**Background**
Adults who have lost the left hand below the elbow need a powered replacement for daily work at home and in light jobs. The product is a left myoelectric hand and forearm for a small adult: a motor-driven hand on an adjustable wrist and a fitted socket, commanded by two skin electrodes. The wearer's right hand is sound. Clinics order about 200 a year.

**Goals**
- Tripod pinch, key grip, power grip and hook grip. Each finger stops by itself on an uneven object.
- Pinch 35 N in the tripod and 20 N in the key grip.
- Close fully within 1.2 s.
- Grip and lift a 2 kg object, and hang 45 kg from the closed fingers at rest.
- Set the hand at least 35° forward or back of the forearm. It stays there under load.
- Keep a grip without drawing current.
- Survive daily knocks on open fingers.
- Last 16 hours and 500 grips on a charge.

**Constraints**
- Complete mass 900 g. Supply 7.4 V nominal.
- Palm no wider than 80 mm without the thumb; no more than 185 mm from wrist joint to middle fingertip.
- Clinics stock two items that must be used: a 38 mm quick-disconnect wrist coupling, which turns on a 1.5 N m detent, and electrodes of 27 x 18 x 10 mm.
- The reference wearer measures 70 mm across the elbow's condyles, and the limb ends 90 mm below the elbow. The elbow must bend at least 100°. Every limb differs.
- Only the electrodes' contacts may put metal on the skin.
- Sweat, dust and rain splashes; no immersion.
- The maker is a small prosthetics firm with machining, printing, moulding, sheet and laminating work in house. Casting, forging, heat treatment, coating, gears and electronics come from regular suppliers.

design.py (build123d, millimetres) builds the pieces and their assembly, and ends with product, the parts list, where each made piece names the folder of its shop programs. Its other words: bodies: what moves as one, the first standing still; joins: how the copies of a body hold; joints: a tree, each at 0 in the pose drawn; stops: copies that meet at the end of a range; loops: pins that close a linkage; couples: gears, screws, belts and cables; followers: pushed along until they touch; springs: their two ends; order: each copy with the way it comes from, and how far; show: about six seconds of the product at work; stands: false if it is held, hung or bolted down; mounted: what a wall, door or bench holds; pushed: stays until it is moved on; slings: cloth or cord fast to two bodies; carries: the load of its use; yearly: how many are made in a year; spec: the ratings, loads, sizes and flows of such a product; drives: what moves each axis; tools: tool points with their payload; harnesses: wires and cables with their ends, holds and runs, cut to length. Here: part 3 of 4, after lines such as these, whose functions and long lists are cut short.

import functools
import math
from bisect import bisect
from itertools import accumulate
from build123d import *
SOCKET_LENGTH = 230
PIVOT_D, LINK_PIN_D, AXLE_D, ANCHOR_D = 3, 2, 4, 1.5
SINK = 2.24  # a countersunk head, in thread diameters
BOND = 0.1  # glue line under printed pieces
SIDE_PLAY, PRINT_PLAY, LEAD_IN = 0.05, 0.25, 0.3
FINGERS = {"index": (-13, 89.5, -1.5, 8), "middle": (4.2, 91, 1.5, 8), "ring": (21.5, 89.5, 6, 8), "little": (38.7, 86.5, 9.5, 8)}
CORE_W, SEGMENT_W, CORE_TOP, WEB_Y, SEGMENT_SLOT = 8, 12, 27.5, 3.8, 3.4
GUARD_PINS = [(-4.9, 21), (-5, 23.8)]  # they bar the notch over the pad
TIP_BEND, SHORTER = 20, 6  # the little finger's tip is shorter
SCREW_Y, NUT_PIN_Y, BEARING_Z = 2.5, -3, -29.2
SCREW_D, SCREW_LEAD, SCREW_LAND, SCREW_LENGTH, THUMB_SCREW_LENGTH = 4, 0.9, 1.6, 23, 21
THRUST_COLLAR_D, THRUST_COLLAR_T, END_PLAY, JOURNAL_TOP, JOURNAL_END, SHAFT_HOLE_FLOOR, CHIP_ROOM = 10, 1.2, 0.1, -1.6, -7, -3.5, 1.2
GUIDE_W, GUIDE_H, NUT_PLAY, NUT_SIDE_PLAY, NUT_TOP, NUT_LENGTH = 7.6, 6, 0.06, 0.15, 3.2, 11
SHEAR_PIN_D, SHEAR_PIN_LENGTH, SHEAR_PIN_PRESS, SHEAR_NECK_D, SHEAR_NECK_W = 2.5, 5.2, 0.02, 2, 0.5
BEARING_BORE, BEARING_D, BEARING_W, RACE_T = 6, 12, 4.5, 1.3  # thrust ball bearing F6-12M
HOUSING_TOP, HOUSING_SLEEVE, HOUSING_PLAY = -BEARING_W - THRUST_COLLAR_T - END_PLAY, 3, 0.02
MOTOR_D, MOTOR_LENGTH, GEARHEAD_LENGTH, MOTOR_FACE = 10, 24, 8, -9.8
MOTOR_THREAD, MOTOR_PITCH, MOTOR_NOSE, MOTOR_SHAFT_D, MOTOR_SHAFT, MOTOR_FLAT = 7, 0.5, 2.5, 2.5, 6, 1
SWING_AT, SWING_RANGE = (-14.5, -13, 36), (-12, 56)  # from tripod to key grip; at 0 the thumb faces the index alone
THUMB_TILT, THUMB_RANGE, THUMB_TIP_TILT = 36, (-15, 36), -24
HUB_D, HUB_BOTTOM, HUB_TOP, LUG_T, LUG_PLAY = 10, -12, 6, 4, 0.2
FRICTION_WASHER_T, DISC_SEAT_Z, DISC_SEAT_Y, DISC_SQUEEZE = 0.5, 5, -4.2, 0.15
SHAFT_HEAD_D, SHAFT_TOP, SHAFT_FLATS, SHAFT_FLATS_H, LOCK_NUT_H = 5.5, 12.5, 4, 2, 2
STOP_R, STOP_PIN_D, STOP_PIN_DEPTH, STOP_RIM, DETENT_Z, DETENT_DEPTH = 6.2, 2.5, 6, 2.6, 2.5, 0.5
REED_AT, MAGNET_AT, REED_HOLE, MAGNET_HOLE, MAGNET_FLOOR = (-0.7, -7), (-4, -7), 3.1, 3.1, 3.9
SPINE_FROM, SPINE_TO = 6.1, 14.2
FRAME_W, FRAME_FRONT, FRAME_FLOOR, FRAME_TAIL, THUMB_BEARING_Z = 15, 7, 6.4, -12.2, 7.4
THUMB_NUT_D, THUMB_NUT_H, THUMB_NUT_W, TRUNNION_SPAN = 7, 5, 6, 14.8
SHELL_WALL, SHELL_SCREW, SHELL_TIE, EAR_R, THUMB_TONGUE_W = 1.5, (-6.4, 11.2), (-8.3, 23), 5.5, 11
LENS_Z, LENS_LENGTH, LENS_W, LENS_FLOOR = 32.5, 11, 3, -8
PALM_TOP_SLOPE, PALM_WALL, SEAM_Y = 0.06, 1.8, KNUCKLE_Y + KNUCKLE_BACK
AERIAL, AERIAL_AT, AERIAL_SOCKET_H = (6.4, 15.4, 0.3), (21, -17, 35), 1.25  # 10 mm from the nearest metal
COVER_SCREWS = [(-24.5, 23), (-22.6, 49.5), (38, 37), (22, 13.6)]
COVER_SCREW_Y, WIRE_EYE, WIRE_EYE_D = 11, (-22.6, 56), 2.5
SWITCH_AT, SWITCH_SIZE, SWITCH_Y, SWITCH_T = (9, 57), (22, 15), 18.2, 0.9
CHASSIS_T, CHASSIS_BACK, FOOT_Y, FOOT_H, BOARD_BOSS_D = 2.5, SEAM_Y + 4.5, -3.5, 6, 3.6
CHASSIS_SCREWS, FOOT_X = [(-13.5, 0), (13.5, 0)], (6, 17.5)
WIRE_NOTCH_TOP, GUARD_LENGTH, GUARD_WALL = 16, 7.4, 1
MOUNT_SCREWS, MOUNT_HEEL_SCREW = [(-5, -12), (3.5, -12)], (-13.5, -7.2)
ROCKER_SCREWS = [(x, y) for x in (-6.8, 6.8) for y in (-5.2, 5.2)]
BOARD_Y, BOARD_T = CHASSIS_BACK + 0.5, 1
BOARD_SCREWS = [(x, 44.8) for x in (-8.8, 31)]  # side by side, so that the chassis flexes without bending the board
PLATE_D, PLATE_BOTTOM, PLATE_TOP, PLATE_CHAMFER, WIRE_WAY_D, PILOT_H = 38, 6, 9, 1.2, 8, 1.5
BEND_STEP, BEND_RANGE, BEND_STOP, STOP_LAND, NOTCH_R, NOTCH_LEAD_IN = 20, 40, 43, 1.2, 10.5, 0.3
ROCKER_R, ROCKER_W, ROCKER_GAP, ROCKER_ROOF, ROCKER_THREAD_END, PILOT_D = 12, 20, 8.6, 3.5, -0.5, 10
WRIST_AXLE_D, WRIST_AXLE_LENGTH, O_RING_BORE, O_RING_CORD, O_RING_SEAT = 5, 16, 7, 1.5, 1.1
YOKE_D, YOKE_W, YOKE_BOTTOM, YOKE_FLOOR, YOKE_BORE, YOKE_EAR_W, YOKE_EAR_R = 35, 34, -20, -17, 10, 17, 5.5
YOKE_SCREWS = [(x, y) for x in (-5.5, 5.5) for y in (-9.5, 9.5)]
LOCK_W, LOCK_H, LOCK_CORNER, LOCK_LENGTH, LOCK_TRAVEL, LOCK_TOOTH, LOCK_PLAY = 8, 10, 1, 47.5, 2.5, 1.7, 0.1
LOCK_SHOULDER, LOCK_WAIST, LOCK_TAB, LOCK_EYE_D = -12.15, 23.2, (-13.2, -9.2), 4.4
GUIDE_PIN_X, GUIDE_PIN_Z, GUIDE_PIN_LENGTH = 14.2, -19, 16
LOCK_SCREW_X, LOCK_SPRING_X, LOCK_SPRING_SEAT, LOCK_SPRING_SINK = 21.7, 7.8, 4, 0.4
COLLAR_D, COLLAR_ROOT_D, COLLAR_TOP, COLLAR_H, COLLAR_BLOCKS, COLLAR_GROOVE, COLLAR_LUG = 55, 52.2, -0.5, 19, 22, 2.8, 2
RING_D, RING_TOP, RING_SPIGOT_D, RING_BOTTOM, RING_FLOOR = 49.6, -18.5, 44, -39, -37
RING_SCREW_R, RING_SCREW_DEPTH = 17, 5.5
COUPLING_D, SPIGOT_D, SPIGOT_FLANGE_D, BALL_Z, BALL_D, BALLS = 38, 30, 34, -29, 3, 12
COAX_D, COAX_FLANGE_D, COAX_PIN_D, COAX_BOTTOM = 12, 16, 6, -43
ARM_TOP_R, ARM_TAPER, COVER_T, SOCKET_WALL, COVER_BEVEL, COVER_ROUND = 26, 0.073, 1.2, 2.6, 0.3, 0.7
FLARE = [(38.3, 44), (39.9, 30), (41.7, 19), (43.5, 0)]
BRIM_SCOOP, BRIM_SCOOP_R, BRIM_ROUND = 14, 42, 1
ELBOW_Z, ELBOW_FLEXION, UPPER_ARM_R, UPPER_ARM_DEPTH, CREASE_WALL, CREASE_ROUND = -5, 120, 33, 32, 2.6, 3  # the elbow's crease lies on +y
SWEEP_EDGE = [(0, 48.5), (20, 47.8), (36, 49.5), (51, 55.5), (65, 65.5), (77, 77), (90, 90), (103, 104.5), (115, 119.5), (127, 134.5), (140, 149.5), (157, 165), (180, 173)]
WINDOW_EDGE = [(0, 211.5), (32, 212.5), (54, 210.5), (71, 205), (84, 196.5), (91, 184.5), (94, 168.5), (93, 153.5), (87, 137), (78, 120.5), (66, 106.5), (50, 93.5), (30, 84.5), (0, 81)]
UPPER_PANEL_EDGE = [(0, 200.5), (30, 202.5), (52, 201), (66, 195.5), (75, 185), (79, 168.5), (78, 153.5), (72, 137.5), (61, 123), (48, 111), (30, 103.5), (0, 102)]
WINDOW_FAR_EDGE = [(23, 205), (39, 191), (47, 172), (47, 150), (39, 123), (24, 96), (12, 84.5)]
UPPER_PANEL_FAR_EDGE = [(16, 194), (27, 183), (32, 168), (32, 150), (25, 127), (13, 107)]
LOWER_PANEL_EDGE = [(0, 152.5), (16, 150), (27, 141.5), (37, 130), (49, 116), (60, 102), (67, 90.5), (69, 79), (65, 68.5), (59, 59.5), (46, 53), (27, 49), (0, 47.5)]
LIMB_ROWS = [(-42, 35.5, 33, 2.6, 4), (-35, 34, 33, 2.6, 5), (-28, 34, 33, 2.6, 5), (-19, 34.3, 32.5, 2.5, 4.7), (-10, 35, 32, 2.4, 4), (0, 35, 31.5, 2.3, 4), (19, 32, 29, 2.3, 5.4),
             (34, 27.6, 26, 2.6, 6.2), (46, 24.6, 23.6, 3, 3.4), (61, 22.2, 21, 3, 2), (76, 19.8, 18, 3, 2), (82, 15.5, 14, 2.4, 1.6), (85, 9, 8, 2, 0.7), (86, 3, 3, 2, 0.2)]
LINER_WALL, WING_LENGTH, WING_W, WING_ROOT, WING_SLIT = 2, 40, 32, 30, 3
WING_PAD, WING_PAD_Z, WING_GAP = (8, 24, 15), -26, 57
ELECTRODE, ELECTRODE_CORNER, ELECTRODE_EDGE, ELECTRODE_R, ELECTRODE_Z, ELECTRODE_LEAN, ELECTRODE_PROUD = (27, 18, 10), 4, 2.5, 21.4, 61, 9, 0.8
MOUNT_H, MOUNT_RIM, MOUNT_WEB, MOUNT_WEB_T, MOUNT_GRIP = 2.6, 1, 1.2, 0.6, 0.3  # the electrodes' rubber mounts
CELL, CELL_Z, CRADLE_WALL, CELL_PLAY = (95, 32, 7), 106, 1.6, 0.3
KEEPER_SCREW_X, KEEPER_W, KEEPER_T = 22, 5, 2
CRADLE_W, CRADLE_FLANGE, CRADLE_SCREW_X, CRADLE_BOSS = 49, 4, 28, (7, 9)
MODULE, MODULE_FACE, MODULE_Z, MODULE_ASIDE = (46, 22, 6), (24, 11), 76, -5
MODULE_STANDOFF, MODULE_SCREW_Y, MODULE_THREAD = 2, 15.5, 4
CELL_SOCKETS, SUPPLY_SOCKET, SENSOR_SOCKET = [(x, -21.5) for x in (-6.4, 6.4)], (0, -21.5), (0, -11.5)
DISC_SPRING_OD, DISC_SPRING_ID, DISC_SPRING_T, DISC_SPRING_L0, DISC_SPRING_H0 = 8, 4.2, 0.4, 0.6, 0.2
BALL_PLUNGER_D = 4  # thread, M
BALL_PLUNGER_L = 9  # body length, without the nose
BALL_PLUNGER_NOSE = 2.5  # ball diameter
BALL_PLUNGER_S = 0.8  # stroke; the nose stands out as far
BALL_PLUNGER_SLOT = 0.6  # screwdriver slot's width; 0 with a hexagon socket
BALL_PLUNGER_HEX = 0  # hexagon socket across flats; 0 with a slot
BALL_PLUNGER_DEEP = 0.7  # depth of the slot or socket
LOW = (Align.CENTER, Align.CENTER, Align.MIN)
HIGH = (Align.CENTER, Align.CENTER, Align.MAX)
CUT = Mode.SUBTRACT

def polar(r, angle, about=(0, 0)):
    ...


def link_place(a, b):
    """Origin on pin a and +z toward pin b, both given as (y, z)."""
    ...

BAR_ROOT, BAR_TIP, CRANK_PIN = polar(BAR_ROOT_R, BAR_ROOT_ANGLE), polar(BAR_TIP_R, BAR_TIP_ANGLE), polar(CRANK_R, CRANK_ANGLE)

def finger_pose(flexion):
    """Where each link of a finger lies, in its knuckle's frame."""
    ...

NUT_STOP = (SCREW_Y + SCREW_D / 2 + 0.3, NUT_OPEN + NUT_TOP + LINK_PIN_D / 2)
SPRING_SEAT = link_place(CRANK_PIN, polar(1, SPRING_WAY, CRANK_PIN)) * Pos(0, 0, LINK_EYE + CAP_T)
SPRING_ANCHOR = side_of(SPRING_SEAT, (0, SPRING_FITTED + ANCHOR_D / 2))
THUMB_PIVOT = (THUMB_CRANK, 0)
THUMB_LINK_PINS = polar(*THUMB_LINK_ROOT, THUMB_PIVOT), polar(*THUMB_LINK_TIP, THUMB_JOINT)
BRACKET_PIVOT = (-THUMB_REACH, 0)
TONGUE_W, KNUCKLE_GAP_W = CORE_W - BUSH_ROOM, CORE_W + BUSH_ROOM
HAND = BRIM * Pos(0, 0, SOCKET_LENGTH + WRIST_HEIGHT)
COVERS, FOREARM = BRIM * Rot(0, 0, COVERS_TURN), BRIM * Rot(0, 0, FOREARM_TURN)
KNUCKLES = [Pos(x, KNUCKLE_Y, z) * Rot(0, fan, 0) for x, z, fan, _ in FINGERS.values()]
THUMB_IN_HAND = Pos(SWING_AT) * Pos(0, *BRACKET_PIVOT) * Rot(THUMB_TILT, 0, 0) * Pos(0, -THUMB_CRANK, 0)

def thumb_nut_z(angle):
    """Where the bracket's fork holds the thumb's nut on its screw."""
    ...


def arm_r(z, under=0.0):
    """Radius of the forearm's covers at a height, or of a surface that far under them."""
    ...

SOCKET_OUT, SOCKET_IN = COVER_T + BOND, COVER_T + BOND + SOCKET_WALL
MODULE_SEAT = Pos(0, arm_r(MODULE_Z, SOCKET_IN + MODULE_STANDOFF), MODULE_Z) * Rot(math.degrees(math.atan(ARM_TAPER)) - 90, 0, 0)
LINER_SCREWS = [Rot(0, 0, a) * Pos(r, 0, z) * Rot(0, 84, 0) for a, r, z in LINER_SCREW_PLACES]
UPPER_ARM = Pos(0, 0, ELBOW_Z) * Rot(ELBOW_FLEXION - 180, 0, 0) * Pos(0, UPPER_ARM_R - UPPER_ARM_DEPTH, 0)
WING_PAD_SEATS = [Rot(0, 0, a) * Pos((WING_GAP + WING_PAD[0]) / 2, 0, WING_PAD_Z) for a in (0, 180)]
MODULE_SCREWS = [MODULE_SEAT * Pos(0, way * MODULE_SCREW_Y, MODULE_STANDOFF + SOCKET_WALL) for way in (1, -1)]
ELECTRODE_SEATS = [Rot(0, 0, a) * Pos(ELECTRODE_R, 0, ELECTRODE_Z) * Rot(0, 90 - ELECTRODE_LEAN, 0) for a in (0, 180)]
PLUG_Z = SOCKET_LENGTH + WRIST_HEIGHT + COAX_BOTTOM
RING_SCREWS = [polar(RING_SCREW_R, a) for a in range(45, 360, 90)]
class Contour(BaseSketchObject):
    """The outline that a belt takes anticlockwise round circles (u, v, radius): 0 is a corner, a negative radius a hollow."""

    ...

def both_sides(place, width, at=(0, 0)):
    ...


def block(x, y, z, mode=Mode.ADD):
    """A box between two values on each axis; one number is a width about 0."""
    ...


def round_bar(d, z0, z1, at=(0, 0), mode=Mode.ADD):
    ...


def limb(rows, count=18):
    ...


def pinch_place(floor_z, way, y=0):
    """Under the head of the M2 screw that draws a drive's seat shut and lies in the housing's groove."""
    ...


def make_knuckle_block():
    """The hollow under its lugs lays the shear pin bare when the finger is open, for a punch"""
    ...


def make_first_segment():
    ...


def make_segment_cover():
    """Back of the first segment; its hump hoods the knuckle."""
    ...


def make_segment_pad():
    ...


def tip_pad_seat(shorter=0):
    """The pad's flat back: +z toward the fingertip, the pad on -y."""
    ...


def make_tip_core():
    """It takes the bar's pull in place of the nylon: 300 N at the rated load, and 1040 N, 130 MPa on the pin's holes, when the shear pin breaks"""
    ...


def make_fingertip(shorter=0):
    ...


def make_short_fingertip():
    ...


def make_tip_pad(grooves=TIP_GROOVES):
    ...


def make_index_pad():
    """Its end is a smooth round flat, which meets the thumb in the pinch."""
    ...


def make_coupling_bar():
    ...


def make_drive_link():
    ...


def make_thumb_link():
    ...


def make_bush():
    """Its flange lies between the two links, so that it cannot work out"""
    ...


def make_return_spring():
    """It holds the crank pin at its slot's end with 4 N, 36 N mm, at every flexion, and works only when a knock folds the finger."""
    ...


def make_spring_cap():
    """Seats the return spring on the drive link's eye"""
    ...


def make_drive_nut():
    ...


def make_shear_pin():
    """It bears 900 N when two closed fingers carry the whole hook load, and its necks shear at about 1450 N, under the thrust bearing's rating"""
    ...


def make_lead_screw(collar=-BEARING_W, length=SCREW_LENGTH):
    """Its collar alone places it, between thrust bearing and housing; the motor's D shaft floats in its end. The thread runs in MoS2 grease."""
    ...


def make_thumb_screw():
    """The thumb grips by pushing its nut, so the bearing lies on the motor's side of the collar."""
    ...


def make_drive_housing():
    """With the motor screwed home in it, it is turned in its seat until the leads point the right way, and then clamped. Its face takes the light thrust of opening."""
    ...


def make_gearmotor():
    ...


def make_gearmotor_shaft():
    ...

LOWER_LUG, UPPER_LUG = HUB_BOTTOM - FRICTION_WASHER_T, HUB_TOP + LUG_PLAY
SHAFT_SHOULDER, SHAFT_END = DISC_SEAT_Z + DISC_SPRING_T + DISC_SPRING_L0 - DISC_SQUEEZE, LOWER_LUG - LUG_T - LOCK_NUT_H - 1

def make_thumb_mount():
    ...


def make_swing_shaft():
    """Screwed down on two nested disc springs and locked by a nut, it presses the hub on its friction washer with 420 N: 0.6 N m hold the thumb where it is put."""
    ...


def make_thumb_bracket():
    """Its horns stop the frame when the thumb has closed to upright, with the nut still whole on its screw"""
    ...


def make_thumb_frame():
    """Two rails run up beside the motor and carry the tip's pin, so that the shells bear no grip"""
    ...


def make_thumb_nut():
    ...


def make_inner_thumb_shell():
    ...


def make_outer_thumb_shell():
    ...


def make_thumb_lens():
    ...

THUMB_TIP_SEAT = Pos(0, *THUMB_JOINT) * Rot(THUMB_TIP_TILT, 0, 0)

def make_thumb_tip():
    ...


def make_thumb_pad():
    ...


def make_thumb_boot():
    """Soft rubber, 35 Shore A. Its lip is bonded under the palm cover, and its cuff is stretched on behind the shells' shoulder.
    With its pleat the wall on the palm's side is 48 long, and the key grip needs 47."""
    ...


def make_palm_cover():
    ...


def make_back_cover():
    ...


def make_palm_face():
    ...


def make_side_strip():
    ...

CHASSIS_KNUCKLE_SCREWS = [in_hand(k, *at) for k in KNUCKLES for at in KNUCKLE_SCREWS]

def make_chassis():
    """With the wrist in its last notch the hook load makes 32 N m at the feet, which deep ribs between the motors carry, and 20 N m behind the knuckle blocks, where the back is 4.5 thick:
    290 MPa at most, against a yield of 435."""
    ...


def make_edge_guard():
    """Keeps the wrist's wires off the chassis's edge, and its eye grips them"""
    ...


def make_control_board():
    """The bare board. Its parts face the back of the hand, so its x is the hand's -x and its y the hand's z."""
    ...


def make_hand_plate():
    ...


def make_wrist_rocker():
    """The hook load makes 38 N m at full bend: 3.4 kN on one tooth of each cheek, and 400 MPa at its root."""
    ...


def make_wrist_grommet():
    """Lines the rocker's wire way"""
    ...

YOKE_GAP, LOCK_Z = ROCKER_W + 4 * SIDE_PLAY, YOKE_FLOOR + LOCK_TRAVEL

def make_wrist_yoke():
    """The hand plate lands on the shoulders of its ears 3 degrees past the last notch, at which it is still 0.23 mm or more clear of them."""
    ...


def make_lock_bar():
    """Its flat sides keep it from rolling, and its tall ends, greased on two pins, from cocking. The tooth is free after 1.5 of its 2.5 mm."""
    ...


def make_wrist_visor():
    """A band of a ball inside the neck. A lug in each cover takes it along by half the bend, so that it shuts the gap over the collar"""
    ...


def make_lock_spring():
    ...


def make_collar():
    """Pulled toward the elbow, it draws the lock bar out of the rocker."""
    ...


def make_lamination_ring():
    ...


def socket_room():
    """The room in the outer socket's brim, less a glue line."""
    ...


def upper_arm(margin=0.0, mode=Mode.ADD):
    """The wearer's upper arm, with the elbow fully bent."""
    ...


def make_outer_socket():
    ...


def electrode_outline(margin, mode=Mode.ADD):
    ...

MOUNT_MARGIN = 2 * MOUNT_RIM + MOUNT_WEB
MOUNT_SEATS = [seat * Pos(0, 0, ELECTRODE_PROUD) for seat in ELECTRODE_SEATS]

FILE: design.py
def make_inner_socket():
    """A supracondylar socket: padded wings close behind the elbow's condyles, and its oval does not turn on the limb.
    Slits leave each wing a leaf spring of 6 N/mm: condyles of 70 pass with 21 N a side, as the pad gives 3 mm and the wing 3.5, at 1.1% strain.
    The trim line is rounded by hand at the fitting."""
    rise = lambda wall: math.sqrt(max(0, LINER_WALL**2 - wall**2))
    slit, flank = (WING_W + WING_SLIT) / 2, WING_W / 2 + WING_SLIT
    with BuildPart() as scoop:  # room for the elbow's point
        with BuildSketch(Plane.XZ) as arch:
            with Locations((0, BRIM_SCOOP - BRIM_SCOOP_R)):
                Circle(BRIM_SCOOP_R)
                Rectangle(WING_W, 100, mode=Mode.INTERSECT)
            fillet(arch.vertices(), 10)
        extrude(amount=60)
    with BuildPart() as brim:  # what bears on the outer socket: a flare at the crease, two bosses beside it, and a ledge behind
        upper_arm(CREASE_WALL)
        block(100, (slit, 50), (0, 100), Mode.INTERSECT)
        with Locations(LINER_SCREWS[2:]):
            Cylinder(4, 12, align=HIGH)
        block(100, (-50, -slit), (0, FLARE[2][1]))
        add(socket_room(), mode=Mode.INTERSECT)
    with BuildPart() as liner:
        add(limb([(z + rise(wall), -a - wall, a + wall, -b - min(wall, LINER_WALL), b + min(wall, LINER_WALL), n, n) for z, a, b, n, wall in LIMB_ROWS], 28))
        add(brim.part)
        with BuildSketch(Plane.YZ):
            Contour((0, WING_W / 2 - WING_LENGTH, WING_W / 2), (flank + 1, WING_ROOT, -WING_SLIT - 1), (50, WING_ROOT, 0), (50, 100, 0), (-50, 100, 0),
                    (-50, 1, 0), (-flank - 4, 5, 4), (-flank - 1, WING_ROOT, -WING_SLIT - 1))
        extrude(amount=50, both=True, mode=Mode.INTERSECT)
        with BuildSketch(*map(Plane, MOUNT_SEATS)):
            electrode_outline(MOUNT_MARGIN + 1.5)
        extrude(amount=MOUNT_H, both=True)
        add([limb([(z, -a, a, -b, b, n, n) for z, a, b, n, _ in LIMB_ROWS], 28), scoop.part], mode=CUT)
        upper_arm(mode=CUT)
        fillet(liner.edges().sort_by_distance((UPPER_ARM * Pos(0, -UPPER_ARM_R, 45)).position)[0], CREASE_ROUND)
        with BuildSketch(*map(Plane, MOUNT_SEATS)):  # seats for the mounts of electrodes 27 x 18
            electrode_outline(MOUNT_MARGIN + BOND)
        extrude(amount=6, both=True, mode=CUT)
        with Locations(WING_PAD_SEATS):
            add(make_wing_pad(), mode=CUT)
        with Locations(LINER_SCREWS):  # blind, so that no metal meets the skin
            Cylinder(2, 6.6, align=HIGH, mode=CUT)
    return liner.part


def make_wing_pad():
    """Soft closed-cell EVA, whose edges are skived to the wearer at the fitting"""
    with BuildPart() as pad:
        with BuildSketch(Plane.YZ):
            SlotOverall(*WING_PAD[1:])
        extrude(amount=WING_PAD[0] / 2, both=True)
    return pad.part


def electrode_room(margin):
    """The electrode's case as its mount sees it, or a surface that far outside it."""
    with BuildPart() as room:
        with BuildSketch():
            electrode_outline(margin)
        extrude(amount=ELECTRODE[2] - ELECTRODE_PROUD + max(0, margin))
        fillet(room.edges().group_by(Axis.Z)[-1], ELECTRODE_EDGE + margin)
    return room.part


def make_electrode_mount():
    """A cup that closes behind the electrode, on a thin web that presses it to the skin. After 0.5 mm the outer socket backs the cup, with the contacts still 0.7 proud"""
    with BuildPart() as mount:
        with BuildSketch():
            electrode_outline(MOUNT_MARGIN)
        extrude(amount=MOUNT_H)
        with BuildSketch(Plane.XY.offset(MOUNT_WEB_T)):
            electrode_outline(MOUNT_RIM + MOUNT_WEB)
        extrude(amount=MOUNT_H, mode=CUT)
        add(electrode_room(MOUNT_RIM))
        add(electrode_room(-MOUNT_GRIP / 2), mode=CUT)
        with BuildSketch(Plane.XY.offset(MOUNT_H)):  # way for the plug
            with Locations((-ELECTRODE[0] / 2, 0)):
                RectangleRounded(2 * ELECTRODE_EDGE + 3, 6, 1)
        extrude(amount=ELECTRODE[2], mode=CUT)
    return mount.part


def make_cell_cradle():
    """The cells slide in from the elbow end; windows leave their faces free to swell. Its nose carries the coaxial plug, so that all is wired on the bench and comes out on two screws."""
    low, high, bay, deep = CELL_Z, CELL_Z + CELL[0] + CELL_PLAY, CELL[1] + 2 * CELL_PLAY, CRADLE_WALL / 2 + CELL[2] + CELL_PLAY
    with BuildPart() as cradle:
        with Locations((0, 0, low)):
            Cone(arm_r(low, SOCKET_IN + PRINT_PLAY), arm_r(high + CRADLE_WALL, SOCKET_IN + PRINT_PLAY), high + CRADLE_WALL - low, align=LOW, rotation=(0, 0, 90))
        block(80, 2 * (deep + CRADLE_WALL), (low, high + CRADLE_WALL), Mode.INTERSECT)
        round_bar(COAX_FLANGE_D + 3, high, PLUG_Z + 3)
        round_bar(COAX_FLANGE_D + 2 * BOND, PLUG_Z, PLUG_Z + 3, mode=CUT)
        block(COAX_D, (-3, 15), (high + CRADLE_WALL, PLUG_Z + 3), CUT)  # way for the plug's leads
        for way in (1, -1):
            block(bay, (way * CRADLE_WALL / 2, way * deep), (low, high), CUT)
            block(bay - 6, (way * deep, way * 15), (low + 10, high - 16), CUT)
            block((way * CRADLE_W / 2, way * 40), 30, (low + CRADLE_FLANGE, PLUG_Z), CUT)
            for side in (1, -1):
                block((side * (bay / 2 + CRADLE_WALL), side * 40), (way * CRADLE_WALL / 2, way * 15), (low + 7, high - 4), CUT)
            round_bar(1.7, low, low + 5.8, (way * KEEPER_SCREW_X, 0), CUT)
            round_bar(2.5, low, low + CRADLE_FLANGE, (way * CRADLE_SCREW_X, 0), CUT)
    return cradle.part


def make_cell_keeper():
    with BuildPart() as keeper:
        with BuildSketch():
            SlotCenterToCenter(2 * KEEPER_SCREW_X, KEEPER_W)
            with GridLocations(2 * KEEPER_SCREW_X, 0, 2, 1):
                Circle(1.25, mode=CUT)
        extrude(amount=KEEPER_T)
    return keeper.part


def cover_cone(seam):
    with BuildPart() as cone:
        with BuildSketch(Plane.XZ.rotated((0, 0, seam))):
            Polygon((arm_r(40, COVER_T), 40), (arm_r(40), 40), (arm_r(SOCKET_LENGTH), SOCKET_LENGTH), (arm_r(SOCKET_LENGTH, COVER_T), SOCKET_LENGTH), align=None)
        revolve(axis=Axis.Z)
    return cone.part


def trimming_face(edge, bevel, far=None):
    """A closed band through the cone along a cover's edge, leaning by the bevel."""
    loop, curves = edge[:1] + (far or edge[1:-1]) + [(-angle, z) for angle, z in edge[:0:-1]], []
    spots = [Vector(*polar(arm_r(z), angle), z) for angle, z in loop]
    for rise in (-COVER_T - 1.2, 1.2):
        points = []
        for k, spot in enumerate(spots):
            outward = Vector(spot.X, spot.Y, 0).normalized()
            aside = outward.cross(spots[(k + 1) % len(spots)] - spots[k - 1]).normalized()
            points.append(spot + outward * rise + aside * bevel * (rise + COVER_T / 2))
        curves.append(Edge.make_spline(points, periodic=True, parameters=[0, *accumulate((b - a).length for a, b in zip(spots, spots[1:] + spots[:1]))]))
    return Face.make_surface_from_curves(*curves)


def outer_edges(cover):
    """The trimmed edges of a cover's outer face."""
    return [e for e in cover.edges().filter_by(GeomType.BSPLINE) if math.hypot(e.center().X, e.center().Y) > arm_r(e.center().Z, BOND)]


def make_swept_cover():
    with BuildPart() as cover:
        blank = cover_cone(150)
        for band in (trimming_face(SWEEP_EDGE, COVER_BEVEL), trimming_face(WINDOW_EDGE, COVER_BEVEL, WINDOW_FAR_EDGE)):
            blank = max(blank.split(band, Keep.ALL), key=lambda solid: solid.vertices().sort_by(Axis.Z)[-1].Z)
        add(blank)
        fillet(outer_edges(cover), COVER_ROUND)
    return cover.part


def make_panel(edge, far=None):
    with BuildPart() as panel:
        add(min(cover_cone(180).split(trimming_face(edge, -COVER_BEVEL, far), Keep.ALL), key=lambda solid: solid.volume))
        fillet(outer_edges(panel), COVER_ROUND)
    return panel.part


def make_upper_panel():
    return make_panel(UPPER_PANEL_EDGE, UPPER_PANEL_FAR_EDGE)


def make_lower_panel():
    return make_panel(LOWER_PANEL_EDGE)


def make_dowel(d, length):
    with BuildPart() as pin:
        round_bar(d, 0, length)
        chamfer(pin.edges().filter_by(GeomType.CIRCLE), d / 10)
    return pin.part


# ---------------------------------------------------------------- bought parts
def make_screw(kind, d, length):
    """Countersunk, pan or cap screw; the shank points to -z."""
    head_d, head_h = {"countersunk": (SINK * d, 0), "pan": (min(2 * d, 4.2), 0.8 * d), "cap": (1.9 * d, d)}[kind]
    with BuildPart() as screw:
        round_bar(d, -length, 0)
        chamfer(screw.edges().sort_by(Axis.Z)[0], 0.12 * d)
        if kind == "countersunk":
            Cone(d / 2, head_d / 2, (head_d - d) / 2, align=HIGH)
        elif head_h:
            round_bar(head_d, 0, head_h)
            fillet(screw.edges().sort_by(Axis.Z)[-1], head_h / (2 if kind == "pan" else 10))
        with BuildSketch(Plane.XY.offset(head_h)):
            if kind == "pan":
                Rectangle(d, 0.25 * d)
                Rectangle(0.25 * d, d)
            else:
                RegularPolygon((0.375 if kind == "cap" else 0.33) * d, 6, major_radius=False)
        extrude(amount=-0.4 * d, mode=CUT)
    return screw.part


def make_tube(d, bore, z0, z1):
    with BuildPart() as tube:
        round_bar(d, z0, z1)
        round_bar(bore, z0, z1, mode=CUT)
    return tube.part


def make_housing_washer():
    """The thrust bearing's standing washer, with the caged balls under it."""
    with BuildPart() as washer:
        round_bar(BEARING_D, -RACE_T, 0)
        round_bar(BEARING_D - 0.6, RACE_T - BEARING_W, 0)
        round_bar(BEARING_BORE + 0.2, -BEARING_W, 0, mode=CUT)
    return washer.part


def make_shaft_washer():
    return make_tube(BEARING_D - 0.2, BEARING_BORE, -BEARING_W, RACE_T - BEARING_W)


def make_o_ring():
    with BuildPart() as o_ring:
        Torus((O_RING_BORE + O_RING_CORD) / 2, O_RING_CORD / 2)
    return o_ring.part


def make_disc_spring():
    with BuildPart() as disc:
        with BuildSketch(Plane.XZ) as section:
            Polygon((DISC_SPRING_OD / 2, 0), (DISC_SPRING_OD / 2, DISC_SPRING_T), (DISC_SPRING_ID / 2, DISC_SPRING_L0), (DISC_SPRING_ID / 2, DISC_SPRING_H0), align=None)
            fillet(section.vertices(), 0.12 * DISC_SPRING_T)
        revolve(axis=Axis.Z)
    return disc.part


def make_lock_nut():
    with BuildPart() as nut:
        with BuildSketch():
            RegularPolygon(3.5, 6, major_radius=False)
            Circle(AXLE_D / 2, mode=CUT)
        extrude(amount=LOCK_NUT_H)
    return nut.part


def make_ball_plunger_body():
    r = BALL_PLUNGER_NOSE / 2
    lip = 0.12 * r
    mouth = math.sqrt(r * r - max(0, r - BALL_PLUNGER_S - lip) ** 2) + 0.02
    with BuildPart() as body:
        with Locations((0, 0, -BALL_PLUNGER_L / 2)):
            Cylinder(BALL_PLUNGER_D / 2, BALL_PLUNGER_L)
        chamfer(body.edges().filter_by(GeomType.CIRCLE), 0.08 * BALL_PLUNGER_D)
        with Locations((0, 0, -lip / 2)):
            Cylinder(mouth, lip, mode=Mode.SUBTRACT)  # rolled in, keeps the ball
        with Locations((0, 0, -lip - 0.3 * BALL_PLUNGER_L)):
            Cylinder(r + 0.05, 0.6 * BALL_PLUNGER_L, mode=Mode.SUBTRACT)  # room for the spring
        if BALL_PLUNGER_SLOT:
            with Locations((0, 0, BALL_PLUNGER_DEEP / 2 - BALL_PLUNGER_L)):
                Box(2 * BALL_PLUNGER_D, BALL_PLUNGER_SLOT, BALL_PLUNGER_DEEP, mode=Mode.SUBTRACT)
        else:
            with BuildSketch(Plane.XY.offset(-BALL_PLUNGER_L)):
                RegularPolygon(BALL_PLUNGER_HEX / 2, 6, major_radius=False)
            extrude(amount=BALL_PLUNGER_DEEP, mode=Mode.SUBTRACT)
    return body.part


def make_ball_plunger_ball():
    with BuildPart() as ball:
        with Locations((0, 0, BALL_PLUNGER_S - BALL_PLUNGER_NOSE / 2)):
            Sphere(BALL_PLUNGER_NOSE / 2)
    return ball.part

def make_coupling_spigot():
    with BuildPart() as spigot:
        round_bar(SPIGOT_D, RING_FLOOR + 1, YOKE_BOTTOM)
        chamfer(spigot.edges().sort_by(Axis.Z)[0], 1)
        round_bar(SPIGOT_FLANGE_D, YOKE_BOTTOM - 1.5, YOKE_BOTTOM)
        round_bar(YOKE_BORE - SIDE_PLAY, YOKE_BOTTOM, YOKE_BOTTOM + 1)
        with Locations((0, 0, BALL_Z)):
            with PolarLocations(SPIGOT_D / 2 - 0.4, BALLS):
                Sphere(BALL_D / 2, rotation=(0, 0, 180))
        round_bar(COAX_D + 0.1, RING_FLOOR, YOKE_BOTTOM - 1, mode=CUT)
        round_bar(WIRE_WAY_D, RING_FLOOR, 0, mode=CUT)
        for at in YOKE_SCREWS:
            round_bar(3, YOKE_BOTTOM - 7, YOKE_BOTTOM, at, CUT)
    return spigot.part


def make_coupling_insert():
    with BuildPart() as insert:
        round_bar(COUPLING_D - 0.04, RING_FLOOR, YOKE_BOTTOM - 0.2)
        chamfer(insert.edges().sort_by(Axis.Z)[0], LEAD_IN)
        round_bar(SPIGOT_D + 0.06, RING_FLOOR, YOKE_BOTTOM, mode=CUT)
        round_bar(SPIGOT_FLANGE_D + 0.4, YOKE_BOTTOM - 1.55, YOKE_BOTTOM, mode=CUT)
        with Locations((0, 0, BALL_Z)):
            Torus(SPIGOT_D / 2 - 0.4, BALL_D / 2 + 0.04, mode=CUT)
        for at in RING_SCREWS:
            round_bar(2.5, RING_FLOOR, RING_FLOOR + RING_SCREW_DEPTH, at, CUT)
    return insert.part


def make_coaxial_plug():
    with BuildPart() as plug:
        round_bar(COAX_FLANGE_D, COAX_BOTTOM, RING_BOTTOM)
        round_bar(COAX_D - 0.1, RING_BOTTOM, RING_FLOOR)
        round_bar(COAX_PIN_D - 0.2, RING_FLOOR, YOKE_BOTTOM - 3.5)
        for k in range(4):  # contact rings
            round_bar(COAX_PIN_D, RING_FLOOR + 2 + 3 * k, RING_FLOOR + 4 + 3 * k)
    return plug.part


def make_coaxial_socket():
    with BuildPart() as socket:
        round_bar(COAX_D, RING_FLOOR + 1, YOKE_BOTTOM - 1)
        round_bar(COAX_PIN_D + 0.06, RING_FLOOR, YOKE_BOTTOM - 3, mode=CUT)
    return socket.part


def make_case(size, corner):
    with BuildPart() as case:
        with BuildSketch():
            RectangleRounded(*size[:2], corner)
        extrude(amount=size[2])
    return case.part


def make_electrode():
    with BuildPart() as electrode:
        add(make_case(ELECTRODE, ELECTRODE_CORNER))
        fillet(electrode.edges().group_by(Axis.Z)[-1], ELECTRODE_EDGE)
        fillet(electrode.edges().group_by(Axis.Z)[0], ELECTRODE_PROUD)
        for x in (-9, 0, 9):  # skin contacts
            block((x - 2, x + 2), 12, (-0.4, 0))
        block((-ELECTRODE[0] / 2, 3 - ELECTRODE[0] / 2), 4.2, (3.5, 6.5), CUT)  # JST SH socket
    return electrode.part


def make_power_module():
    top = MODULE_STANDOFF + SOCKET_WALL
    with BuildPart() as module:
        with BuildSketch():
            with Locations((0, MODULE_ASIDE)):
                RectangleRounded(MODULE[1], MODULE[0], 6)
        extrude(amount=-MODULE[2])
        for places, width in ((CELL_SOCKETS, 6.2), ([SUPPLY_SOCKET], 3.7)):  # Nano-Fit sockets of four and two pins
            with Locations([(*xy, -MODULE[2]) for xy in places]):
                Box(width, 6.7, 5.4, align=LOW, mode=CUT)
        for way in (1, -1):
            round_bar(2, -MODULE_THREAD, 0, (0, way * MODULE_SCREW_Y), CUT)
        with Locations((*SENSOR_SOCKET, -MODULE[2])):  # JST SH socket
            Box(6.2, 3, 3, align=LOW, mode=CUT)
        with BuildSketch():
            SlotOverall(*MODULE_FACE, rotation=90)
        extrude(amount=top)
        round_bar(7, top, top + 0.6, (0, -6))  # power button
        with BuildSketch(Plane.XY.offset(top)):  # USB-C charging port
            with Locations((0, 5)):
                SlotOverall(8.4, 2.6)
        extrude(amount=-6.5, mode=CUT)
    return module.part


def make_program_switch():
    with BuildPart() as switch:
        with BuildSketch():
            SlotOverall(*SWITCH_SIZE, rotation=90)
        extrude(amount=SWITCH_T)
        with Locations((0, 0, SWITCH_T)):
            Cone(5, 4, 0.5, align=LOW)
    return switch.part


# ---------------------------------------------------------------- where each piece lies
POSES = [{name: HAND * knuckle * place for name, place in finger_pose(flexion).items()} for knuckle, (_, _, _, flexion) in zip(KNUCKLES, FINGERS.values())]
TIP_PADS = {name: pose["tip"] * tip_pad_seat(less) for name, pose, less in zip(("Index pad-1", "Tip pad-1", "Tip pad-2", "Tip pad-3"), POSES, (0, 0, 0, SHORTER))}
GUARD = HAND * Pos(0, SEAM_Y + CHASSIS_T / 2, WIRE_NOTCH_TOP)
SWING = HAND * Pos(SWING_AT)
THUMB = HAND * THUMB_IN_HAND
THUMB_TIP = THUMB * THUMB_TIP_SEAT
THUMB_NUT = THUMB * Pos(0, 0, thumb_nut_z(0))
DRIVES = [pose["drive"] for pose in POSES] + [THUMB * Pos(0, 0, THUMB_BEARING_Z) * Rot(180, 0, 0) * Rot(0, 0, 147)]
THRUST_BEARINGS = DRIVES[:-1] + [DRIVES[-1] * Pos(0, 0, HOUSING_TOP) * Rot(180, 0, 0)]
PINCH_SCREWS = [pose["knuckle"] * pinch_place(BEARING_Z, -1, SCREW_Y) for pose in POSES] + [THUMB * pinch_place(THUMB_BEARING_Z, 1)]
PLUNGER = SWING * Pos(HUB_D / 2 - DETENT_DEPTH + BALL_PLUNGER_S, 0, DETENT_Z) * Rot(0, -90, 0)
BOARD = HAND * Location(Plane((0, BOARD_Y, 0), x_dir=(-1, 0, 0), z_dir=(0, 1, 0)))
CELLS = [FOREARM * Pos(0, way * (CRADLE_WALL + CELL[2]) / 2, CELL_Z) for way in (1, -1)]
FROM_BEHIND = Rot(-90, 0, 0)


def across(place, length, at=(0, 0)):
    """A pin of that length, centred across a link."""
    return place * Pos(-length / 2, *at) * Rot(0, 90, 0)


def at(place, x=0, y=0, z=0):
    return [round(v, 4) for v in (place * Pos(x, y, z)).position]


def way_of(place, x=0, y=0, z=0):
    return [round(v, 6) for v in (place * Pos(x, y, z)).position - place.position]


if __name__ == "__main__":
    once = functools.cache(lambda make, *sizes: make(*sizes))
    bush_places = [place for p in POSES for place in both_sides(p["segment"], CORE_W) + both_sides(p["tip"], TONGUE_W)]
    bush_places += both_sides(SWING, HUB_D, BRACKET_PIVOT) + both_sides(THUMB_TIP, THUMB_TONGUE_W)
    assembly = Compound(children=[
        FOREARM * make_outer_socket(),  # Outer socket-1
        FOREARM * make_inner_socket(),  # Inner socket-1
        *[FOREARM * place * once(make_wing_pad) for place in WING_PAD_SEATS],  # Wing pad
        COVERS * make_swept_cover(),  # Swept cover-1
        COVERS * make_upper_panel(),  # Upper panel-1
        COVERS * Rot(0, 0, 180) * make_lower_panel(),  # Lower panel-1
        FOREARM * make_cell_cradle(),  # Cell cradle-1
        *[place * once(make_case, (CELL[1], CELL[2], CELL[0]), 2) for place in CELLS],  # Cell
        FOREARM * Pos(0, 0, CELL_Z - KEEPER_T) * make_cell_keeper(),  # Cell keeper-1
        *[FOREARM * Pos(way * KEEPER_SCREW_X, 0, CELL_Z - KEEPER_T) * Rot(180, 0, 0) * once(make_screw, "pan", 2.2, 6.5) for way in (1, -1)],  # Keeper screw
        *[FOREARM * Pos(way * CRADLE_SCREW_X, 0, CELL_Z) * Rot(180, 0, 0) * once(make_screw, "pan", 2.2, 9.5) for way in (1, -1)],  # Cradle screw
        FOREARM * MODULE_SEAT * make_power_module(),  # Power module-1
        *[FOREARM * place * once(make_screw, "countersunk", 2, 8) for place in MODULE_SCREWS],  # Module screw
        *[FOREARM * place * once(make_electrode_mount) for place in MOUNT_SEATS],  # Electrode mount
        *[FOREARM * place * once(make_electrode) for place in ELECTRODE_SEATS],  # Electrode
        *[FOREARM * place * Pos(0, 0, -2.8) * once(make_tube, 4, 3, -3, 0) for place in LINER_SCREWS],  # Socket insert
        *[FOREARM * place * once(make_screw, "countersunk", 3, 6) for place in LINER_SCREWS],  # Socket screw
        HAND * make_lamination_ring(),  # Lamination ring-1
        *[HAND * Pos(*xy, RING_BOTTOM) * Rot(180, 0, 0) * once(make_screw, "countersunk", 2.5, 6) for xy in RING_SCREWS],  # Ring screw
        HAND * make_coaxial_plug(),  # Coaxial plug-1
        HAND * make_coaxial_socket(),  # Coaxial socket-1
        HAND * make_coupling_insert(),  # Coupling insert-1
        HAND * make_coupling_spigot(),  # Coupling spigot-1
        HAND * make_wrist_yoke(),  # Wrist yoke-1
        *[HAND * Pos(*xy, YOKE_FLOOR) * once(make_screw, "countersunk", 3, 8) for xy in YOKE_SCREWS],  # Screw M3x8
        HAND * make_lock_bar(),  # Lock bar-1
        *[HAND * Pos(way * GUIDE_PIN_X, 0, GUIDE_PIN_Z) * once(make_dowel, PIVOT_D, GUIDE_PIN_LENGTH) for way in (1, -1)],  # Guide pin
        HAND * make_wrist_visor(),  # Wrist visor-1
        *[HAND * Pos(way * LOCK_SPRING_X, 0, YOKE_BOTTOM) * once(make_lock_spring) for way in (1, -1)],  # Lock spring
        HAND * make_collar(),  # Collar-1
        *[HAND * Pos(way * LOCK_SCREW_X, 0, LOCK_TAB[0] - COLLAR_LUG) * Rot(180, 0, 0) * once(make_screw, "countersunk", 2, 6) for way in (1, -1)],  # Collar screw
        HAND * make_wrist_rocker(),  # Wrist rocker-1
        *[place * once(make_o_ring) for place in both_sides(HAND, (ROCKER_W + YOKE_GAP) / 2 - O_RING_SEAT)],  # Friction ring
        *[place * once(make_dowel, WRIST_AXLE_D, WRIST_AXLE_LENGTH) for place in both_sides(HAND, ROCKER_GAP)],  # Wrist axle
        HAND * make_hand_plate(),  # Hand plate-1
        *[HAND * Pos(*xy, PLATE_TOP) * once(make_screw, "countersunk", 2.5, 8) for xy in ROCKER_SCREWS],  # Screw M2.5x8
        *[HAND * Pos(*xy, PLATE_BOTTOM) * Rot(180, 0, 0) * once(make_screw, "countersunk", 2.5, 8) for xy in MOUNT_SCREWS],  # Screw M2.5x8
        *[HAND * Pos(*xy, PLATE_BOTTOM) * Rot(180, 0, 0) * once(make_screw, "countersunk", 3, 8) for xy in (*CHASSIS_SCREWS, MOUNT_HEEL_SCREW)],  # Screw M3x8
        HAND * make_wrist_grommet(),  # Wrist grommet-1
        HAND * make_chassis(),  # Chassis-1
        GUARD * make_edge_guard(),  # Edge guard-1
        *[p["knuckle"] * once(make_knuckle_block) for p in POSES],  # Knuckle block
        *[HAND * Pos(x, SEAM_Y + CHASSIS_T, z) * FROM_BEHIND * once(make_screw, "countersunk", 2, 6) for x, z in CHASSIS_KNUCKLE_SCREWS],  # Knuckle screw
        *[p["segment"] * once(make_first_segment) for p in POSES],  # First segment
        *[p["segment"] * once(make_segment_cover) for p in POSES],  # Segment cover
        *[p["segment"] * once(make_segment_pad) for p in POSES],  # Segment pad
        *[p["tip"] * once(make_tip_core) for p in POSES],  # Tip core
        *[p["tip"] * once(make_fingertip) for p in POSES[:3]],  # Fingertip
        POSES[3]["tip"] * make_short_fingertip(),  # Short fingertip-1
        TIP_PADS["Index pad-1"] * make_index_pad(),  # Index pad-1
        *[place * once(make_tip_pad) for place in list(TIP_PADS.values())[1:]],  # Tip pad
        *[p["bar"] * once(make_coupling_bar) for p in POSES],  # Coupling bar
        *[p["link"] * once(make_drive_link) for p in POSES],  # Drive link
        *[p["nut"] * once(make_drive_nut) for p in POSES],  # Drive nut
        *[across(p["link"], SHEAR_PIN_LENGTH) * once(make_shear_pin) for p in POSES],  # Shear pin
        *[p["segment"] * SPRING_SEAT * once(make_return_spring) for p in POSES],  # Return spring
        *[p["segment"] * SPRING_SEAT * once(make_spring_cap) for p in POSES],  # Spring cap
        *[place * once(make_bush) for place in bush_places],  # Bush
        *[place * once(make_dowel, PIVOT_D, 14) for place in [across(p["knuckle"], 14) for p in POSES] + [across(THUMB, 14, THUMB_PIVOT)]],  # Knuckle pin
        *[across(p["tip"], 14) * once(make_dowel, PIVOT_D, 14) for p in POSES],  # Middle pin
        *[across(p["bar"], 14) * once(make_dowel, LINK_PIN_D, 14) for p in POSES],  # Bar root pin
        *[across(p["knuckle"], 14, NUT_STOP) * once(make_dowel, LINK_PIN_D, 14) for p in POSES],  # Nut stop pin
        *[across(p["tip"], 6.8, BAR_TIP) * once(make_dowel, LINK_PIN_D, 6.8) for p in POSES],  # Bar tip pin
        *[across(p["segment"], 8, CRANK_PIN) * once(make_dowel, LINK_PIN_D, 8) for p in POSES],  # Crank pin
        *[across(p["segment"], 8, SPRING_ANCHOR) * once(make_dowel, ANCHOR_D, 8) for p in POSES],  # Anchor pin
        *[across(p["segment"], 8, place) * once(make_dowel, LINK_PIN_D, 8) for p in POSES for place in GUARD_PINS],  # Guard pin
        *[place * once(make_lead_screw) for place in DRIVES[:-1]],  # Lead screw
        DRIVES[-1] * make_thumb_screw(),  # Thumb screw-1
        *[place * once(make_drive_housing) for place in DRIVES],  # Drive housing
        *[place * once(make_gearmotor) for place in DRIVES],  # Gearmotor
        *[place * once(make_gearmotor_shaft) for place in DRIVES],  # Gearmotor shaft
        *[place * once(make_screw, "cap", 2, 12) for place in PINCH_SCREWS],  # Pinch screw
        *[place * once(make_housing_washer) for place in THRUST_BEARINGS],  # Bearing housing washer
        *[place * once(make_shaft_washer) for place in THRUST_BEARINGS],  # Bearing shaft washer
        SWING * make_thumb_mount(),  # Thumb mount-1
        SWING * make_thumb_bracket(),  # Thumb bracket-1
        SWING * make_swing_shaft(),  # Swing shaft-1
        SWING * Pos(0, 0, LOWER_LUG) * make_tube(HUB_D, DISC_SPRING_ID, 0, FRICTION_WASHER_T),  # Friction washer-1
        *[SWING * Pos(0, 0, DISC_SEAT_Z + k * DISC_SPRING_T) * once(make_disc_spring) for k in range(2)],  # Disc spring
        SWING * Pos(0, 0, LOWER_LUG - LUG_T - LOCK_NUT_H) * make_lock_nut(),  # Lock nut-1
        SWING * Pos(0, -STOP_R, HUB_TOP - STOP_PIN_DEPTH) * make_dowel(STOP_PIN_D, 10),  # Stop pin-1
        PLUNGER * make_ball_plunger_body(),  # Ball plunger body-1
        PLUNGER * Pos(0, 0, -DETENT_DEPTH) * make_ball_plunger_ball(),  # Ball plunger ball-1
        SWING * Pos(MAGNET_FLOOR, *MAGNET_AT) * Rot(0, 90, 0) * make_dowel(3, 1),  # Magnet-1
        SWING * Pos(SPINE_FROM + 0.2, *REED_AT) * Rot(0, 90, 0) * make_dowel(3, 12),  # Reed switch-1
        THUMB * make_thumb_frame(),  # Thumb frame-1
        THUMB_NUT * make_thumb_nut(),  # Thumb nut-1
        THUMB * link_place(*THUMB_LINK_PINS) * make_thumb_link(),  # Thumb link-1
        *[across(THUMB, 10, pin) * once(make_dowel, LINK_PIN_D, 10) for pin in THUMB_LINK_PINS],  # Thumb link pin
        THUMB * make_inner_thumb_shell(),  # Inner thumb shell-1
        THUMB * make_outer_thumb_shell(),  # Outer thumb shell-1
        *[place * once(make_screw, "pan", 2, 4) for place in both_sides(THUMB, FRAME_W + 2, SHELL_SCREW)],  # Shell screw
        THUMB * Pos(-1.6, *SHELL_TIE) * Rot(0, -90, 0) * make_screw("pan", 2.2, 6.5),  # Shell tie screw-1
        THUMB * make_thumb_lens(),  # Thumb lens-1
        THUMB * Pos(0, LENS_FLOOR, LENS_Z) * FROM_BEHIND * make_case((1.6, 3.2, 0.6), 0.2),  # Status lamp-1
        THUMB_TIP * make_thumb_tip(),  # Thumb tip-1
        THUMB_TIP * make_thumb_pad(),  # Thumb pad-1
        across(THUMB_TIP, 18) * make_dowel(PIVOT_D, 18),  # Thumb tip pin-1
        HAND * make_thumb_boot(),  # Thumb boot-1
        BOARD * make_control_board(),  # Control board-1
        *[BOARD * Pos(-x, z, BOARD_T) * once(make_screw, "pan", 1.6, 3) for x, z in BOARD_SCREWS],  # Board screw
        HAND * make_palm_cover(),  # Palm cover-1
        HAND * make_palm_face(),  # Palm face-1
        HAND * Pos(AERIAL_AT) * FROM_BEHIND * make_case(AERIAL, 0.5),  # Aerial-1
        HAND * make_side_strip(),  # Side strip-1
        HAND * make_back_cover(),  # Back cover-1
        HAND * Pos(SWITCH_AT[0], SWITCH_Y, SWITCH_AT[1]) * FROM_BEHIND * make_program_switch(),  # Program switch-1
        *[HAND * Pos(x, COVER_SCREW_Y, z) * FROM_BEHIND * once(make_screw, "pan", 2.2, 9.5) for x, z in COVER_SCREWS],  # Cover screw
    ])

# ---------------------------------------------------------------- the product
MADE = {
    ("PA12", "#141416 plastic"): ["Swept cover", "Upper panel", "Lower panel", "Collar", "Wrist visor", "Palm cover", "Back cover", "Segment cover", "Fingertip", "Short fingertip",
                                  "Inner thumb shell", "Outer thumb shell", "Thumb tip"],
    ("PA12", "#b4b2ac paint"): ["Outer socket"],
    ("PA12", "#55585c plastic"): ["Side strip", "Inner socket", "Cell cradle", "Cell keeper", "Wrist grommet", "Edge guard"],
    ("PA12", "white plastic"): ["Thumb lens"],
    ("rubber NBR", "black rubber"): ["Segment pad", "Tip pad", "Index pad", "Thumb pad", "Palm face", "Thumb boot", "Electrode mount"],
    ("aluminium 7075-T6", "aluminium"): ["Chassis", "Knuckle block", "First segment", "Thumb mount", "Thumb bracket", "Thumb frame", "Hand plate", "Wrist yoke",
                                         "Lamination ring"],  # pieces with pressed pins are cut from overaged plate, T7351, against stress corrosion
    ("aluminium 7075-T6", "black anodised aluminium"): ["Tip core"],
    ("foam", "dark grey rubber"): ["Wing pad"],
    ("stainless steel 303", "stainless steel"): ["Lead screw", "Thumb screw", "Spring cap"],
    ("stainless steel 420", "stainless steel"): ["Wrist rocker", "Lock bar", "Swing shaft"],
    ("stainless steel 304", "stainless steel"): ["Coupling bar", "Thumb link", "Return spring", "Lock spring"],
    ("phosphor bronze", "bronze"): ["Drive link", "Drive nut", "Drive housing", "Thumb nut", "Bush"],
    ("brass C360", "brass"): ["Shear pin"],
    ("FR4", "green"): ["Control board"],
}
STANDARD = {  # machine screws are of class 10.9 and go in with threadlocker, as do the gearmotors
    "Socket insert": "INSERT M3x3", "Socket screw": "ISO10642 M3x6", "Ring screw": "ISO10642 M2.5x6", "Screw M3x8": "ISO10642 M3x8", "Screw M2.5x8": "ISO10642 M2.5x8",
    "Collar screw": "ISO10642 M2x6", "Knuckle screw": "ISO10642 M2x6", "Pinch screw": "ISO4762 M2x12", "Knuckle pin": "ISO2338 3x14", "Middle pin": "ISO2338 3x14",
    "Anchor pin": "ISO2338 1.5x8", "Guard pin": "ISO2338 2x8", "Thumb tip pin": "ISO2338 3x18", "Friction ring": "ORING 7x1.5",
    "Module screw": "ISO10642 M2x8", "Lock nut": "ISO4035 M4", "Magnet": "MAGNET 3x1", "Shell screw": "ISO7045 M2x4", "Shell tie screw": "TAPPING 2.2x6.5",
    "Board screw": "ISO7045 M1.6x3", "Cover screw": "TAPPING 2.2x9.5", "Cradle screw": "TAPPING 2.2x9.5", "Keeper screw": "TAPPING 2.2x6.5",
}
GEARMOTOR = "coreless gear motor 10 mm, 22:1, with encoder, 7.4 V, 900 rpm, 0.08 N m at 1.25 A"
THRUST_BEARING = "thrust ball bearing F6-12M, 6 x 12 x 4.5, grooved washers, static rating 1.6 kN"
COUPLING = "quick-disconnect wrist coupling 38 mm with ball ring and rotation detent, 1.5 N m"
PLUNGER_UNIT = "ball plunger M4 x 9, slot, steel, 4 to 9 N"
UNITS = {  # what it is sold as, material, finish, grams
    "Gearmotor": (GEARMOTOR, "steel", "steel", 15), "Gearmotor shaft": (GEARMOTOR, "steel", "steel", 0.3),
    "Coupling insert": (COUPLING, "stainless steel", "stainless steel", 42), "Coupling spigot": (COUPLING, "stainless steel", "stainless steel", 52),
    "Ball plunger body": (PLUNGER_UNIT, "mild steel", "blackened steel", 0.67), "Ball plunger ball": (PLUNGER_UNIT, "hardened steel", "hardened steel", 0.064),
    "Bearing housing washer": (THRUST_BEARING, "hardened steel, 60 HRC", "ground steel", 1.4), "Bearing shaft washer": (THRUST_BEARING, "hardened steel, 60 HRC", "ground steel", 0.8),
    **{name: (f"hardened dowel pin {size}, stainless steel C1, ISO 8734", "hardened stainless steel, 52 HRC", "ground steel", grams) for name, size, grams in (
        ("Bar root pin", "2 m6 x 14", 0.35), ("Nut stop pin", "2 m6 x 14", 0.35), ("Crank pin", "2 m6 x 8", 0.2), ("Thumb link pin", "2 m6 x 10", 0.25),
        ("Stop pin", "2.5 m6 x 10", 0.39), ("Guide pin", "3 m6 x 16", 0.88), ("Wrist axle", "5 m6 x 16", 2.4))},
    "Bar tip pin": ("needle roller 2 x 6.8, DIN 5402, stainless", "hardened stainless steel, 58 HRC", "ground steel", 0.17),
    "Disc spring": ("disc spring DIN 2093 A, 8 x 4.2 x 0.4, 210 N", "spring steel 51CrV4", "phosphated, dark grey", 0.11),
    "Friction washer": ("fibre washer 4.2 x 10 x 0.5", "vulcanised fibre", "dark red plastic", 0.04),
    "Coaxial plug": ("coaxial wrist plug, 4 slip rings, 8 A, with leads", "brass", "brass", 4),
    "Coaxial socket": ("coaxial wrist socket, 4 slip-ring brushes, 8 A, with leads", "PBT", "black plastic", 3),
    "Cell": ("lithium polymer cell 95 x 32 x 7, 3.7 V, 2200 mAh, 5 C, with protection board and thermistor", "cell in aluminium foil", "aluminium", 44),
    "Power module": ("power switch and USB-C charging module for 2 lithium cells, 7.4 V 8 A, with fuse, protection, charge indicator, a sensor outlet fused at 0.1 A "
                     "and two thermistor inputs that stop the charge outside 0 to 45 C", "ABS", "black plastic", 11),
    "Electrode": ("myoelectric electrode 27 x 18 x 10, 5 to 19 V", "ABS", "dark grey plastic", 4.4),
    "Program switch": ("membrane switch 22 x 15, self-adhesive, with leads", "PET", "dark grey plastic", 0.5),
    "Aerial": ("flexible 2.4 GHz aerial 15.4 x 6.4, self-adhesive, with 0.81 mm coaxial lead and U.FL plug", "polyimide", "black plastic", 0.1),
    "Reed switch": ("reed sensor 3 x 12, normally open, with leads", "ABS", "black plastic", 0.2),
    "Status lamp": ("wired chip LED 3.2 x 1.6, white, 3 V 5 mA", "epoxy", "white plastic", 0.008),
}


def thread(male, d, pitch, start, end):
    return {"male": male, "d": d, "pitch": pitch, "from": start, "to": end}


THREADS = {
    "Gearmotor": [thread(True, MOTOR_THREAD, MOTOR_PITCH, (0, 0, MOTOR_FACE), (0, 0, MOTOR_FACE + MOTOR_NOSE))],
    "Drive housing": [thread(False, MOTOR_THREAD, MOTOR_PITCH, (0, 0, MOTOR_FACE), (0, 0, HOUSING_TOP))],
    "Lead screw": [thread(True, SCREW_D, SCREW_LEAD, (0, 0, JOURNAL_TOP + SCREW_LAND), (0, 0, SCREW_LENGTH))],
    "Thumb screw": [thread(True, SCREW_D, SCREW_LEAD, (0, 0, SCREW_LAND - END_PLAY), (0, 0, THUMB_SCREW_LENGTH))],
    "Drive nut": [thread(False, SCREW_D, SCREW_LEAD, (0, 0, NUT_TOP - NUT_LENGTH), (0, 0, NUT_TOP))],
    "Thumb nut": [thread(False, SCREW_D, SCREW_LEAD, (0, 0, -THUMB_NUT_H / 2), (0, 0, THUMB_NUT_H / 2))],
    "Swing shaft": [thread(True, AXLE_D, 0.7, (0, 0, SHAFT_END), (0, 0, HUB_BOTTOM + 1))],
    "Thumb mount": [thread(False, AXLE_D, 0.7, (0, 0, LOWER_LUG), (0, 0, LOWER_LUG - LUG_T))],
    "Coupling insert": [thread(False, 2.5, 0.45, (*xy, RING_FLOOR), (*xy, RING_FLOOR + RING_SCREW_DEPTH)) for xy in RING_SCREWS],
    "Power module": [thread(False, 2, 0.4, (0, way * MODULE_SCREW_Y, 0), (0, way * MODULE_SCREW_Y, -MODULE_THREAD)) for way in (1, -1)],
    "Ball plunger body": [thread(True, 4, 0.7, (0, 0, -9), (0, 0, 0))],
    "Coupling spigot": [thread(False, 3, 0.5, (*xy, YOKE_BOTTOM), (*xy, YOKE_BOTTOM - 7)) for xy in YOKE_SCREWS],
}
pieces = {name: {"folder": name.lower().replace(" ", "_"), "material": material, "finish": finish} for (material, finish), names in MADE.items() for name in names}
pieces |= {name: {"bought": size} for name, size in STANDARD.items()}
pieces |= {name: dict(zip(("bought", "material", "finish", "grams"), entry)) for name, entry in UNITS.items()}
for name, listed in THREADS.items():
    pieces[name]["threads"] = listed
pieces["Disc spring"]["flexible"] = True
for name in ("Socket screw", "Module screw", "Knuckle pin", "Middle pin", "Anchor pin", "Guard pin", "Thumb tip pin"):
    pieces[name] |= {"material": "stainless steel", "finish": "stainless steel"}  # A2, as they meet sweat

bodies = {
    "forearm": ["Outer socket-1"],
    "wrist": ["Coupling spigot-1", "Coaxial socket-1", "Wrist yoke-1", *(f"{name}-{k}" for name in ("Wrist axle", "Guide pin", "Lock spring") for k in (1, 2)),
              *(f"Screw M3x8-{k}" for k in range(1, 5))],
    "visor": ["Wrist visor-1"],
    "collar": ["Collar-1", "Lock bar-1", "Collar screw-1", "Collar screw-2"],
    "palm": ["Wrist rocker-1", "Hand plate-1", "Chassis-1", "Thumb mount-1", "Swing shaft-1", "Ball plunger body-1", "Reed switch-1", "Control board-1", "Palm cover-1",
             "Palm face-1", "Side strip-1", "Aerial-1", "Back cover-1", "Program switch-1", "Wrist grommet-1", "Edge guard-1", "Friction washer-1", "Lock nut-1", "Friction ring-1", "Friction ring-2",
             *(f"Screw M3x8-{k}" for k in range(5, 8)), *(f"Screw M2.5x8-{k}" for k in range(1, 7)),
             *(f"Knuckle screw-{k}" for k in range(1, 9)), "Board screw-1", "Board screw-2", *(f"Cover screw-{k}" for k in range(1, 5))],
}
joins = [[name, "Outer socket-1", "glue"] for name in ("Swept cover-1", "Upper panel-1", "Lower panel-1", "Lamination ring-1")]
for k in (1, 2):
    joins += [[f"Electrode mount-{k}", "Inner socket-1", "glue"], [f"Electrode-{k}", f"Electrode mount-{k}", "press"], [f"Wing pad-{k}", "Inner socket-1", "glue"],
              [f"Wrist axle-{k}", "Wrist yoke-1", "press"], [f"Guide pin-{k}", "Wrist yoke-1", "press"]]
joins += [[f"Socket insert-{k}", "Inner socket-1", "press"] for k in range(1, 5)]  # knurled, and melted in
joins += [[a, b, "press"] for a, b in (("Thumb tip pin-1", "Thumb frame-1"), ("Stop pin-1", "Thumb bracket-1"),
                                       ("Bush-17", "Thumb bracket-1"), ("Bush-18", "Thumb bracket-1"), ("Thumb link pin-1", "Thumb bracket-1"), ("Knuckle pin-5", "Thumb frame-1"))]
joins += [[a, b, "glue"] for a, b in (("Coaxial plug-1", "Cell cradle-1"), ("Coaxial socket-1", "Coupling spigot-1"), ("Reed switch-1", "Thumb mount-1"),
                                      ("Magnet-1", "Thumb bracket-1"), ("Palm face-1", "Palm cover-1"), ("Side strip-1", "Palm cover-1"), ("Thumb boot-1", "Palm cover-1"),
                                      ("Program switch-1", "Back cover-1"), ("Thumb lens-1", "Inner thumb shell-1"), ("Status lamp-1", "Thumb lens-1"), ("Thumb pad-1", "Thumb tip-1"),
                                      ("Thumb link pin-2", "Thumb tip-1"), ("Aerial-1", "Palm cover-1"),
                                      ("Wrist grommet-1", "Wrist rocker-1"), ("Edge guard-1", "Chassis-1"), ("Bush-19", "Thumb tip-1"), ("Bush-20", "Thumb tip-1"))]

joints = [
    {"name": "wrist turn", "type": "hinge", "on": "forearm", "moves": "wrist", "at": at(HAND, z=BALL_Z), "axis": [0, 0, 1], "holds_by": ["Coupling insert-1", "Coupling spigot-1"]},
    {"name": "wrist release", "type": "slide", "on": "wrist", "moves": "collar", "at": at(HAND, z=LOCK_Z), "axis": [0, 0, -1], "range": [0, LOCK_TRAVEL]},
    {"name": "wrist bend", "type": "hinge", "on": "wrist", "moves": "palm", "at": at(HAND), "axis": [1, 0, 0], "range": [-BEND_STOP, BEND_STOP],
     "after": {"wrist release": LOCK_TRAVEL}, "holds_by": ["Lock bar-1", "Wrist rocker-1"]},
    {"name": "visor", "type": "hinge", "on": "wrist", "moves": "visor", "at": at(HAND), "axis": [1, 0, 0], "range": [way * (BEND_STOP - BEND_RANGE / 2 + 1) for way in (-1, 1)]},
]
springs = [{"copy": f"Lock spring-{k}", "from": ["wrist", at(HAND, x, 0, YOKE_BOTTOM)], "to": ["collar", at(HAND, x, 0, LOCK_Z + LOCK_SPRING_SINK)]}
           for k, x in ((1, LOCK_SPRING_X), (2, -LOCK_SPRING_X))]
stops = [{"joint": joint, "at": limit, "between": pair} for joint, limits, pair in (
    ("wrist release", (0, LOCK_TRAVEL), ["Lock bar-1", "Wrist yoke-1"]), ("wrist bend", (-BEND_STOP, BEND_STOP), ["Hand plate-1", "Wrist yoke-1"]),
    ("thumb swing", SWING_RANGE, ["Stop pin-1", "Thumb mount-1"]), ("thumb base", THUMB_RANGE[1:], ["Thumb frame-1", "Thumb bracket-1"])) for limit in limits]
loops, couples, drives, order = [], [], [], []
